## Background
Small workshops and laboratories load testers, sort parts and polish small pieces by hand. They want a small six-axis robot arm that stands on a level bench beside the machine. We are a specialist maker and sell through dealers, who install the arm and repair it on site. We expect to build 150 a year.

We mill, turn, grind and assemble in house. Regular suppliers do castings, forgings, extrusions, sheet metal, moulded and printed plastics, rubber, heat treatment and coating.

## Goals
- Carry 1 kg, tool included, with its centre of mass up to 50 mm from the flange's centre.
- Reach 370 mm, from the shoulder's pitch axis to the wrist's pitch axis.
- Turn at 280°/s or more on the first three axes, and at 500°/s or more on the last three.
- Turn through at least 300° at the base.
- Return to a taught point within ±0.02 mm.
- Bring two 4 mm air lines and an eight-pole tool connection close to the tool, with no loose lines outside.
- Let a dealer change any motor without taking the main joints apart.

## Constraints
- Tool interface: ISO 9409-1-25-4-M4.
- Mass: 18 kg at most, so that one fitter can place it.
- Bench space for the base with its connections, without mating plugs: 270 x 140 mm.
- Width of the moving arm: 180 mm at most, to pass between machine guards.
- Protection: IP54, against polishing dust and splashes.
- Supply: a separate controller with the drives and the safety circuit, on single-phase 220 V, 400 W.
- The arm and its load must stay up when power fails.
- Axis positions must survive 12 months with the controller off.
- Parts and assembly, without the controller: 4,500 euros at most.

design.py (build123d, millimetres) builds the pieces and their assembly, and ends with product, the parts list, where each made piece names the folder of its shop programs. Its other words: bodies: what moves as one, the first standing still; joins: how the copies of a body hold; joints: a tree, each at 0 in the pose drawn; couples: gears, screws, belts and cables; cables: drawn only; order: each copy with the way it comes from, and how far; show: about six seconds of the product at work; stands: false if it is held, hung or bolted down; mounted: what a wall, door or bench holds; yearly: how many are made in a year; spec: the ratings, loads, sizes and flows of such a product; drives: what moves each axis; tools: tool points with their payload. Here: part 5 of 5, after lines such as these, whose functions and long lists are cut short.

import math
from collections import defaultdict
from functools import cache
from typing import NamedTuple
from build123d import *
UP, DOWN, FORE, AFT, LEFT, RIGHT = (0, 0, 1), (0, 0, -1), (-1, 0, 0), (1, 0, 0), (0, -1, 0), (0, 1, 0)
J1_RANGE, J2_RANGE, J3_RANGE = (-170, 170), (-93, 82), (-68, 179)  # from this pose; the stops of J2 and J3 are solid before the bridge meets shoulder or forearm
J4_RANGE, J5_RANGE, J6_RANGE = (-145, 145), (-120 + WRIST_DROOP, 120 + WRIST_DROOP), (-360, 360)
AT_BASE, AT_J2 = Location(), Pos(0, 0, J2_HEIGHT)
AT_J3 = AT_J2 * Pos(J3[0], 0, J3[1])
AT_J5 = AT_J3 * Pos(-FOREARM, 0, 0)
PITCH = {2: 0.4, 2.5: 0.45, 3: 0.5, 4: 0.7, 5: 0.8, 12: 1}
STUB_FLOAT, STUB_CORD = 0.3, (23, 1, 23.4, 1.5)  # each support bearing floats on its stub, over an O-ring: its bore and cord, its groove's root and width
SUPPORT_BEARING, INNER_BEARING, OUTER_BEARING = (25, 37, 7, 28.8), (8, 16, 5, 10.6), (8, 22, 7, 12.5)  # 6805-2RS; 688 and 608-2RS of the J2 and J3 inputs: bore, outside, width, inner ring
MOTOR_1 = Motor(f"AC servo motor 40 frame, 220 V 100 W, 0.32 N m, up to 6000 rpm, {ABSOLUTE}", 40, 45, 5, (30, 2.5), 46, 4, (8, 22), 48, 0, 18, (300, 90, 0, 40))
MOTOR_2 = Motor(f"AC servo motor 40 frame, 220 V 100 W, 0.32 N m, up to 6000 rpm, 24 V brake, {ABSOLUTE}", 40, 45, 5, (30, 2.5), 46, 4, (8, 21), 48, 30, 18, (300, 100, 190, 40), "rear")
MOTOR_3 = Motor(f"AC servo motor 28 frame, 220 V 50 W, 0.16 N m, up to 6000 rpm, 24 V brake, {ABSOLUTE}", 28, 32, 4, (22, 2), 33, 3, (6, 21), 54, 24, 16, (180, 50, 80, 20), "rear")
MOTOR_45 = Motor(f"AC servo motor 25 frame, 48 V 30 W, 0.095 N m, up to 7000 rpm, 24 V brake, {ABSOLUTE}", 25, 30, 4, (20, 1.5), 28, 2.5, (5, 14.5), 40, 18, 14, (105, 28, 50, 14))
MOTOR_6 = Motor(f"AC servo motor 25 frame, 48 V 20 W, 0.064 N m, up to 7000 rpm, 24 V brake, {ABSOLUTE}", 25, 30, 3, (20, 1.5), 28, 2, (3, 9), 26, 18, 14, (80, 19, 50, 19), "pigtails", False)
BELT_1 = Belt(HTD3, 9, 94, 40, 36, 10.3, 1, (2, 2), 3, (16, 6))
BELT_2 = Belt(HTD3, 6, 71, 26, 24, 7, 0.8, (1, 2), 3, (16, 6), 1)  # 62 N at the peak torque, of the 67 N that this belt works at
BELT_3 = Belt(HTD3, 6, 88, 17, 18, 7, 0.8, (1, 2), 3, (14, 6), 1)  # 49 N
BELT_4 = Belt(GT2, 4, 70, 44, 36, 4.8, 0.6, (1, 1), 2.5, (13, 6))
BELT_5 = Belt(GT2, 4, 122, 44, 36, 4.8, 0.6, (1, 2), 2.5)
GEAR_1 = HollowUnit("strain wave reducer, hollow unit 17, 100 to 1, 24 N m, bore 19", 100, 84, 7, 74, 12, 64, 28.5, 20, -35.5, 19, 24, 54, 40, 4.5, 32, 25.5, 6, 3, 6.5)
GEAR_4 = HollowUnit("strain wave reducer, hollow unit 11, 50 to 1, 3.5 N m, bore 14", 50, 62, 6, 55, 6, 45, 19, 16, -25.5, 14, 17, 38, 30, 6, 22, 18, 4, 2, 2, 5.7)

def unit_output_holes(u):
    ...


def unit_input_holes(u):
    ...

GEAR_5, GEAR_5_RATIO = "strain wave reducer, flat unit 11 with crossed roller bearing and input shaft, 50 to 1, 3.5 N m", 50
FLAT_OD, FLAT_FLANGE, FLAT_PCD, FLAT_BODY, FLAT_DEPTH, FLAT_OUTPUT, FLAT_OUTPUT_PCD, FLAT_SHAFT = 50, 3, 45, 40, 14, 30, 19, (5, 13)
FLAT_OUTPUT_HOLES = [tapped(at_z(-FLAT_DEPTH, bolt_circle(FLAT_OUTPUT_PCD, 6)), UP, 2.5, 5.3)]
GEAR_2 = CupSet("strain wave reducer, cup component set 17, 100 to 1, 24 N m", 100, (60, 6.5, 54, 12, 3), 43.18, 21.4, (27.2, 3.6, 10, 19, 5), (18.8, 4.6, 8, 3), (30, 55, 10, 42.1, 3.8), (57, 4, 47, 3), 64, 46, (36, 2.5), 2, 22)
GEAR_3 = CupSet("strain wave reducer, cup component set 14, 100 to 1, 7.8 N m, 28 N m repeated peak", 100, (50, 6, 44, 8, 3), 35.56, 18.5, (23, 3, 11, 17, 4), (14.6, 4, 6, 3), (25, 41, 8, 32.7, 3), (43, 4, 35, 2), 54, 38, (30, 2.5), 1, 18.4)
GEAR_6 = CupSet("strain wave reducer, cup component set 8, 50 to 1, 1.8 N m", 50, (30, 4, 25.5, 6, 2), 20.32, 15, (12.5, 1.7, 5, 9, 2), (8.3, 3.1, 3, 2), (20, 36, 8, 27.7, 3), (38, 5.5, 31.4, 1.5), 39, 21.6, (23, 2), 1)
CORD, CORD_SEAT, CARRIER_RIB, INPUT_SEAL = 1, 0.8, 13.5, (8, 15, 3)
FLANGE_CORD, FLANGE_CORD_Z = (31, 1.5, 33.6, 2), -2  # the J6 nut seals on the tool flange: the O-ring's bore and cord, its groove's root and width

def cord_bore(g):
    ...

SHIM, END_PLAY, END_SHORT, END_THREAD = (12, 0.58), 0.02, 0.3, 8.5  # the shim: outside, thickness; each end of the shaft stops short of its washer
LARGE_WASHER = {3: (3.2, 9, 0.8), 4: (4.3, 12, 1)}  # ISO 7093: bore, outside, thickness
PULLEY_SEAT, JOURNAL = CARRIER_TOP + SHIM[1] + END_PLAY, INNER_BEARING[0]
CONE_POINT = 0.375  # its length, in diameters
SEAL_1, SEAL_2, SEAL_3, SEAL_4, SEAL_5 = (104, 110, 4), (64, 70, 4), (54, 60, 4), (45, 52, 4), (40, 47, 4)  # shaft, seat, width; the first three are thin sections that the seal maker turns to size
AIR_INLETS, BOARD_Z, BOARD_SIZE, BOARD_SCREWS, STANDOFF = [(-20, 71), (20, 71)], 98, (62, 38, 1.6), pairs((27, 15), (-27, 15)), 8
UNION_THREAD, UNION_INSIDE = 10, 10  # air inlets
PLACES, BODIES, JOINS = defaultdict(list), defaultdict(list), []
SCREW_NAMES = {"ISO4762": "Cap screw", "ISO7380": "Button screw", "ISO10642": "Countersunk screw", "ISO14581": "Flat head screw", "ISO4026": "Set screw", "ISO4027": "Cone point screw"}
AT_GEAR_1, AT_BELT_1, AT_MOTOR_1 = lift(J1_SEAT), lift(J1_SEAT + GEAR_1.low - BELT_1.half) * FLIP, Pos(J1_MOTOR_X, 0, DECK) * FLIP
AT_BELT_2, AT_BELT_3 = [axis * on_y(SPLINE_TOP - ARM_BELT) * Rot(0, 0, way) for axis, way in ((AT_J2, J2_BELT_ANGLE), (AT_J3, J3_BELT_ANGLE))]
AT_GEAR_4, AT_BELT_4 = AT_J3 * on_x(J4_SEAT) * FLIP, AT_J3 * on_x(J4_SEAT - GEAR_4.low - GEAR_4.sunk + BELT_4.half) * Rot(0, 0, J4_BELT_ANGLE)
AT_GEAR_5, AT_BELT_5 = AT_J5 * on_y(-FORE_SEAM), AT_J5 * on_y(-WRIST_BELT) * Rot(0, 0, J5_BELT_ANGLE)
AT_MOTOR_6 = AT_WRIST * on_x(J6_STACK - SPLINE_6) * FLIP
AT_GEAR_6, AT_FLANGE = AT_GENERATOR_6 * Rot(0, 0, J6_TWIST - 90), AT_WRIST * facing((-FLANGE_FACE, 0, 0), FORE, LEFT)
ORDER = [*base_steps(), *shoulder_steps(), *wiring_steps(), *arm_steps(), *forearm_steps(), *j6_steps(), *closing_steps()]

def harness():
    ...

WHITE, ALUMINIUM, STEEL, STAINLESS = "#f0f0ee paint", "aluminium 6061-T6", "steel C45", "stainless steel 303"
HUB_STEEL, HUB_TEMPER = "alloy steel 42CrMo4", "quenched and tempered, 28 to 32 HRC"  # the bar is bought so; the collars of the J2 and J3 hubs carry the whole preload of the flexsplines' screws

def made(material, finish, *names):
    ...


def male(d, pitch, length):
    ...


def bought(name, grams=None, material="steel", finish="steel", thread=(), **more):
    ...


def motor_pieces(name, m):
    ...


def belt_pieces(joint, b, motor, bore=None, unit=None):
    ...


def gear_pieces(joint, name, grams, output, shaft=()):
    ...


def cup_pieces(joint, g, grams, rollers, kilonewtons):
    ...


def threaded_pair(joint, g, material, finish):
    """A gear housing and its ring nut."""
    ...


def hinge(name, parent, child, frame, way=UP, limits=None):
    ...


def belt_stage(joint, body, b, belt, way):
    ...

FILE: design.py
def drive(joint, motor, copy, rated, peak, speed, brake):
    return {"joint": joint, "by": [f"{motor} case-{copy}", f"{motor} rotor-{copy}"], "rated": rated, "peak": peak, "speed": speed, "brake": brake}


def reducer(joint, ratio, *between, follows="input"):
    return {"follows": f"{joint} {follows}", "drive": joint, "ratio": ratio, "between": [f"{joint} {part}-1" for part in between], "unit": True}


CONNECTOR = "heavy-duty connector size 16B, bulkhead housing with lever and flange gasket, 72 contacts, 250 V 10 A"
product = {
    "name": "Six-axis robot arm, 1 kg payload, 370 mm reach",
    "yearly": 150,
    "pieces": {
        **made(ALUMINIUM, WHITE, "Base", "Shoulder", "Shoulder cover", "Drive cheek", "Support cheek", "Bridge", "Elbow", "Forearm", "User plate", "Wrist body", "Wrist cover"),
        **made("PA12", WHITE, "Drive cover", "Cable cover", "Elbow cap", "Forearm cover", "Fork cover", "Battery cover"),
        **made("PA12", "light grey plastic", "Cable clamp", "Shoulder cable clamp", "Upper cable clamp", "Elbow cable clamp", "Wrist cable clamp", "Wrist cable guide", "Cable bracket"),
        **made(ALUMINIUM, "black anodised aluminium", "Turntable"),
        **made(ALUMINIUM, "aluminium", "J2 input carrier", "J3 input carrier", "J6 motor adapter"),
        **threaded_pair("J2", GEAR_2, STEEL, "blackened steel"), **threaded_pair("J3", GEAR_3, STEEL, "blackened steel"), **threaded_pair("J6", GEAR_6, STAINLESS, "stainless steel"),
        **made(HUB_STEEL, "blackened steel", "J2 output hub", "J3 output hub"),

        **made(STEEL, "blackened steel", "J6 output hub", "J2 input shaft", "J3 input shaft", "J2 clamp disc", "J3 clamp disc", "J6 clamp disc"),
        **made(STAINLESS, "stainless steel", "Tool flange", "Hollow stub", "J1 cable tube", "J4 cable tube"),
        **made("acetal (POM)", "white plastic", "Stub liner"),
        **made("steel DC01", WHITE, "Bottom plate", "Belt hatch"),
        **made("steel DC01", "zinc steel", "Rear plate", "J1 motor plate", "J4 motor plate", "J5 motor plate"),
        **made("rubber NBR", "black rubber", "Stop pad", "J2 stop pad"),
        **made("foam", "black foam", "Bottom gasket", "Rear gasket", "Drive cover gasket", "Cable cover gasket", "Elbow gasket", "Hatch gasket", "Forearm gasket", "Fork gasket", "User plate gasket", "Battery gasket"),
        **made("FR4", "green plastic", "Encoder board"),
        **motor_pieces("J1 motor", MOTOR_1), **motor_pieces("J2 motor", MOTOR_2), **motor_pieces("J3 motor", MOTOR_3), **motor_pieces("Wrist motor", MOTOR_45), **motor_pieces("J6 motor", MOTOR_6),
        **belt_pieces("J1", BELT_1, MOTOR_1, unit=GEAR_1), **belt_pieces("J2", BELT_2, MOTOR_2), **belt_pieces("J3", BELT_3, MOTOR_3),
        **belt_pieces("J4", BELT_4, MOTOR_45, unit=GEAR_4), **belt_pieces("J5", BELT_5, MOTOR_45, FLAT_SHAFT[0]),
        **gear_pieces("J1", GEAR_1.name, (690, 220, 90), unit_output_holes(GEAR_1), unit_input_holes(GEAR_1)),
        **gear_pieces("J4", GEAR_4.name, (315, 95, 30), unit_output_holes(GEAR_4), unit_input_holes(GEAR_4)),
        **gear_pieces("J5", GEAR_5, (95, 45, 20), FLAT_OUTPUT_HOLES),
        **cup_pieces("J2", GEAR_2, (75, 30, 45), (71, 49), 8.4), **cup_pieces("J3", GEAR_3, (45, 18, 27), (29, 21), 3.6), **cup_pieces("J6", GEAR_6, (13, 5, 8), (24, 16), 3.2),
        **{f"Inner bearing {part} ring": {"bought": "BEARING 688"} for part in ("outer", "inner")},
        **{f"{name} bearing {part} ring": bought("sealed ball bearing {}-2RS, {} x {} x {}".format(number, *size), grams)
           for name, number, size, rings in (("Outer", 608, OUTER_BEARING, (9, 3)), ("Support", 6805, SUPPORT_BEARING, (15, 7))) for part, grams in zip(("outer", "inner"), rings)},
        "Input seal": bought("rotary shaft seal FKM, {} x {} x {}".format(*INPUT_SEAL), None, "rubber FKM", "black rubber"),
        **{f"J{k + 1} seal": bought("rotary shaft seal NBR, {} x {} x {}".format(*size), None, "rubber NBR", "black rubber") for k, size in enumerate((SEAL_1, SEAL_2, SEAL_3, SEAL_4, SEAL_5))},
        **{f"{joint} O-ring": {"bought": f"ORING {cord_bore(g)}x{CORD}"} for joint, g in (("J2", GEAR_2), ("J3", GEAR_3))},
        "Stub O-ring": {"bought": "ORING {}x{}".format(*STUB_CORD)}, "J6 O-ring": {"bought": "ORING {}x{}".format(*FLANGE_CORD)},
        # Screws are zinc-flake coated, cap screws class 12.9; all go in with thread locker, which also seals through holes; those of the J2 flexspline get 6 N m, those of J3 4.5 N m, those on printed pieces 0.1 N m only
        **{name: {"bought": f"{standard} {name.split()[-1]}", "finish": "zinc steel"} for standard, kind in SCREW_NAMES.items() for name in PLACES if name.startswith(kind) and standard not in ("ISO4027", "ISO14581")},
        "Flat head screw M2x6": bought("countersunk flat head screw, ISO 14581, M2 x 6", None, finish="zinc steel", thread=[{**male(2, PITCH[2], 6)[0], "from": [0, 0, -0.9]}]),
        "Cone point screw M3x5": bought("set screw with cone point, ISO 4027, M3 x 5", None, finish="zinc steel", thread=male(3, PITCH[3], 5 - 3 * CONE_POINT)),
        **{f"Dowel {d}x{length}": bought(f"hardened dowel pin {d} m6 x {length}, steel, ISO 8734") for d, length in ((2, 6), (3, 10), (6, 16))},
        "Shim": bought(f"shim ring {JOURNAL} x {SHIM[0]}, steel, from a set of 0.4 to 0.8 in steps of 0.02", None, "spring steel"),
        **{f"Large washer M{d}": bought(f"large washer ISO7093 M{d}, {outside} x {thick}, zinc steel", None, "mild steel", "zinc steel") for d, (_, outside, thick) in LARGE_WASHER.items()},
        "Cable tie": bought("cable tie 3.6 x 140, nylon, 180 N", 0.7, "pa66", "natural white nylon", flexible=True),
        "Backup cell": bought("lithium thionyl chloride cell ER14505, 3.6 V 2.6 Ah, with lead and plug", 19, finish="#5b3f94 plastic"),
        "Power plug": bought("keyed crimp plug, 6 poles, 250 V 5 A", 1, "PBT-GF30", "white plastic"),
        "Encoder plug": bought("keyed crimp plug, 8 poles, 50 V 1 A", 1, "PBT-GF30", "black plastic"),
        "J6 power socket": bought("keyed crimp socket, 6 poles, 250 V 5 A", 1, "PBT-GF30", "white plastic"),
        "J6 encoder socket": bought("keyed crimp socket, 8 poles, 50 V 1 A", 1, "PBT-GF30", "black plastic"),
        "Standoff": {"bought": f"STANDOFF M3x{STANDOFF}"},
        "Connector housing": bought(CONNECTOR, 120, "aluminium A380", "#b9bbbd paint"),
        "Connector insert": bought(CONNECTOR, 90, "PC", "light grey plastic"),
        "Connector lever": bought(CONNECTOR, 27, finish="zinc steel"),
        "Air inlet": bought("bulkhead push-in union for 4 mm tube, M10x1", 11, "brass", "nickel", male(UNION_THREAD, 1, UNION_INSIDE)),
        "Air inlet nut": {"bought": "ISO4035 M10x1"},
        "Earth lug": bought("bare ring terminal 1 mm2, M4, for the earth wire", 1, "copper", "tin"),
        "Earth washer": bought("serrated lock washer DIN 6798 A 4.3", None, "spring steel", "zinc steel"),
        "Lock nut M3": {"bought": "ISO10511 M3"},
        "Air fitting": bought("push-in fitting M5 for 4 mm tube", 4, "brass", "nickel", male(5, PITCH[5], 4)),
        "Port plug": bought("screw plug M5 with sealing ring", 1.5, "brass", "nickel", male(5, PITCH[5], 3.5)),
        "Tool socket": bought("M12 panel socket, 8 poles, 30 V 2 A, IP67", 14, "brass", "#5a5c5f paint", male(12, PITCH[12], 7))},
    "bodies": {"base": BODIES["base"], **BODIES},
    "joins": JOINS,
    # The ranges are the controller's limits; J1 to J3 also have hard stops half a degree beyond them, J4 to J6 have none.
    # While the forearm is rolled, its corners stand out further, and the controller holds J3 within -55 to 169 degrees.
    "joints": [hinge("J1", "base", "shoulder", AT_BASE, UP, J1_RANGE), hinge("J2", "shoulder", "lower arm", AT_J2, RIGHT, J2_RANGE), hinge("J3", "lower arm", "elbow", AT_J3, RIGHT, J3_RANGE),
               hinge("J4", "elbow", "forearm", AT_GEAR_4, UP, J4_RANGE), hinge("J5", "forearm", "wrist", AT_J5, RIGHT, J5_RANGE), hinge("J6", "wrist", "flange", AT_FLANGE, UP, J6_RANGE),
               *belt_stage("J1", "base", BELT_1, AT_BELT_1, DOWN), *belt_stage("J2", "lower arm", BELT_2, AT_BELT_2, DOWN), *belt_stage("J3", "lower arm", BELT_3, AT_BELT_3, DOWN),
               *belt_stage("J4", "elbow", BELT_4, AT_BELT_4, DOWN), *belt_stage("J5", "forearm", BELT_5, AT_BELT_5, DOWN), hinge("J6 motor", "wrist", "J6 motor", AT_MOTOR_6)],
    "couples": [reducer("J1", -GEAR_1.ratio, "gear input", "gear output"), reducer("J2", GEAR_2.ratio, "wave generator", "flexspline"), reducer("J3", -GEAR_3.ratio, "wave generator", "flexspline"),
                reducer("J4", -GEAR_4.ratio, "gear input", "gear output"), reducer("J5", -GEAR_5_RATIO, "gear input", "gear output"),
                reducer("J6", -GEAR_6.ratio, "wave generator", "flexspline", follows="motor"),
                *[{"follows": f"J{k} motor", "drive": f"J{k} input", "between": [f"J{k} motor pulley-1", f"J{k} gear pulley-1"], "belt": f"J{k} belt-1"} for k in range(1, 6)]],
    "drives": [drive("J1", "J1 motor", 1, 23, 54, 320, False), drive("J2", "J2 motor", 1, 24, 54, 320, True), drive("J3", "J3 motor", 1, 7.8, 28, 375, True),
               drive("J4", "Wrist motor", 1, 3.5, 8.3, 600, True), drive("J5", "Wrist motor", 2, 3.5, 8.3, 600, True), drive("J6", "J6 motor", 1, 1.8, 3.3, 600, True)],
    "tools": [{"on": "Tool flange-1", "at": AT_FLANGE.position, "payload_kg": 1}],
    # Supply, all from the controller through the base's connector (72 contacts, 250 V 10 A); green-yellow wires earth base, shoulder, lower arm and elbow, and nothing beyond sees more than 48 V:
    #   220 V three-phase from drives 1 to 3: J1 and J2 motors 1.1 A, 3.3 A peak; J3 motor 0.6 A, 1.8 A peak
    #   48 V three-phase from drives 4 to 6: J4 and J5 motors 1.2 A, 3.6 A peak; J6 motor 0.9 A, 2.7 A peak
    #   24 V 1.25 A from the five brake outputs: J2 to J6 brakes, 0.25 A each; 24 V 1 A for the tool, with two inputs and two outputs
    #   5 V 0.6 A from the controller's two encoder ports, 0.1 A an encoder; with the controller off, two 3.6 V cells keep the turn counts: 5.2 Ah at 0.36 mA, over 18 months.
    #   Each cell has its own diode and 100 ohms, so they are changed one after the other, from outside and with the power off.
    # Mains fuses, each drive's current limit and the fuses of the 24 V and 5 V rails are in the controller. The limits hold each axis to its gear's repeated peak.
    # Every line is made of loose, greased robot cores, fine-stranded and about 1.1 across, in a braided sleeve with no sheath, so that the cores slide on each other as the bundle twists.
    # A clamp or the tie grips the bundle on each side of J1 and J2 together, of J3 and of J4, and takes its twist off the plugs and fittings. Free length between them, and twist to each side of mid-range:
    #   base to lower arm, 575 mm or more, 263 degrees; lower arm to elbow, 185 mm or more, 124 degrees; elbow to forearm, 340 mm or more, 145 degrees. Each stretch lies in a slack loop.
    # Orange, one to each motor: J1 to J3, 4.4 across: U, V, W, earth and the brake's pair, 0.2 mm2, 300 V, in a screen. J4 and J5, 3.2: U, V, W and the brake's pair, 0.14 mm2. J6, 2.8: U, V, W and the brake's pair, 0.08 mm2, in cores 0.95 across.
    # Green, 3.6: 5 V, cell, return and an RS-485 pair, in a screen; one from the board to the J1 encoder, and one bus that is looped from plug to plug through J2 to J6.
    # Grey: the board's two channels, 5 V and two returns to the connector; its plug on the board is a JST PH of 7 poles, those of the green leads have 6.
    # Black: connector to the tool socket, and the J6 motor's pigtails, 2.1, each of five cores 0.7 across: one has U, V, W and the brake's pair, the other the encoder's lines. Red: the cells' leads. Blue: two air tubes from the inlets to the user plate.
    # The stop buttons on the controller and the pendant ramp all axes down, then open its contactor and its safe torque off inputs: the brakes close, and J1 is braked by its shorted windings.
    # The plugs on the board, the 80 mm of slack that lets rear plate and user plate be laid aside, and the 25 mm that lets the J2 and J3 motors be drawn into their window, are left undrawn
    "cables": harness(),
    "order": ORDER,
    "show": [{"move": {"J1": 35, "J2": -45, "J3": -20, "J5": -20, "J6": 90}, "seconds": 1.2},
             {"move": {"J2": -10, "J3": 5, "J5": -80}, "seconds": 0.7},
             {"move": {"J1": -60, "J2": 15, "J3": 30, "J4": 90, "J5": 60, "J6": -270}, "seconds": 1.5},
             {"move": {"J1": -120, "J2": -45, "J3": -20, "J4": 0, "J5": -20, "J6": -90}, "seconds": 1.4},
             {"move": {"J1": 0, "J2": 0, "J3": 0, "J5": 0, "J6": 0}, "seconds": 1.4}],
    "stands": False,
    "mounted": ["Base-1"],
    "spec": {"grams": 16300, "volts": 220, "watts": 400, "ip": 54, "mates": [["Tool flange-1", "PCD 25"]]},
}
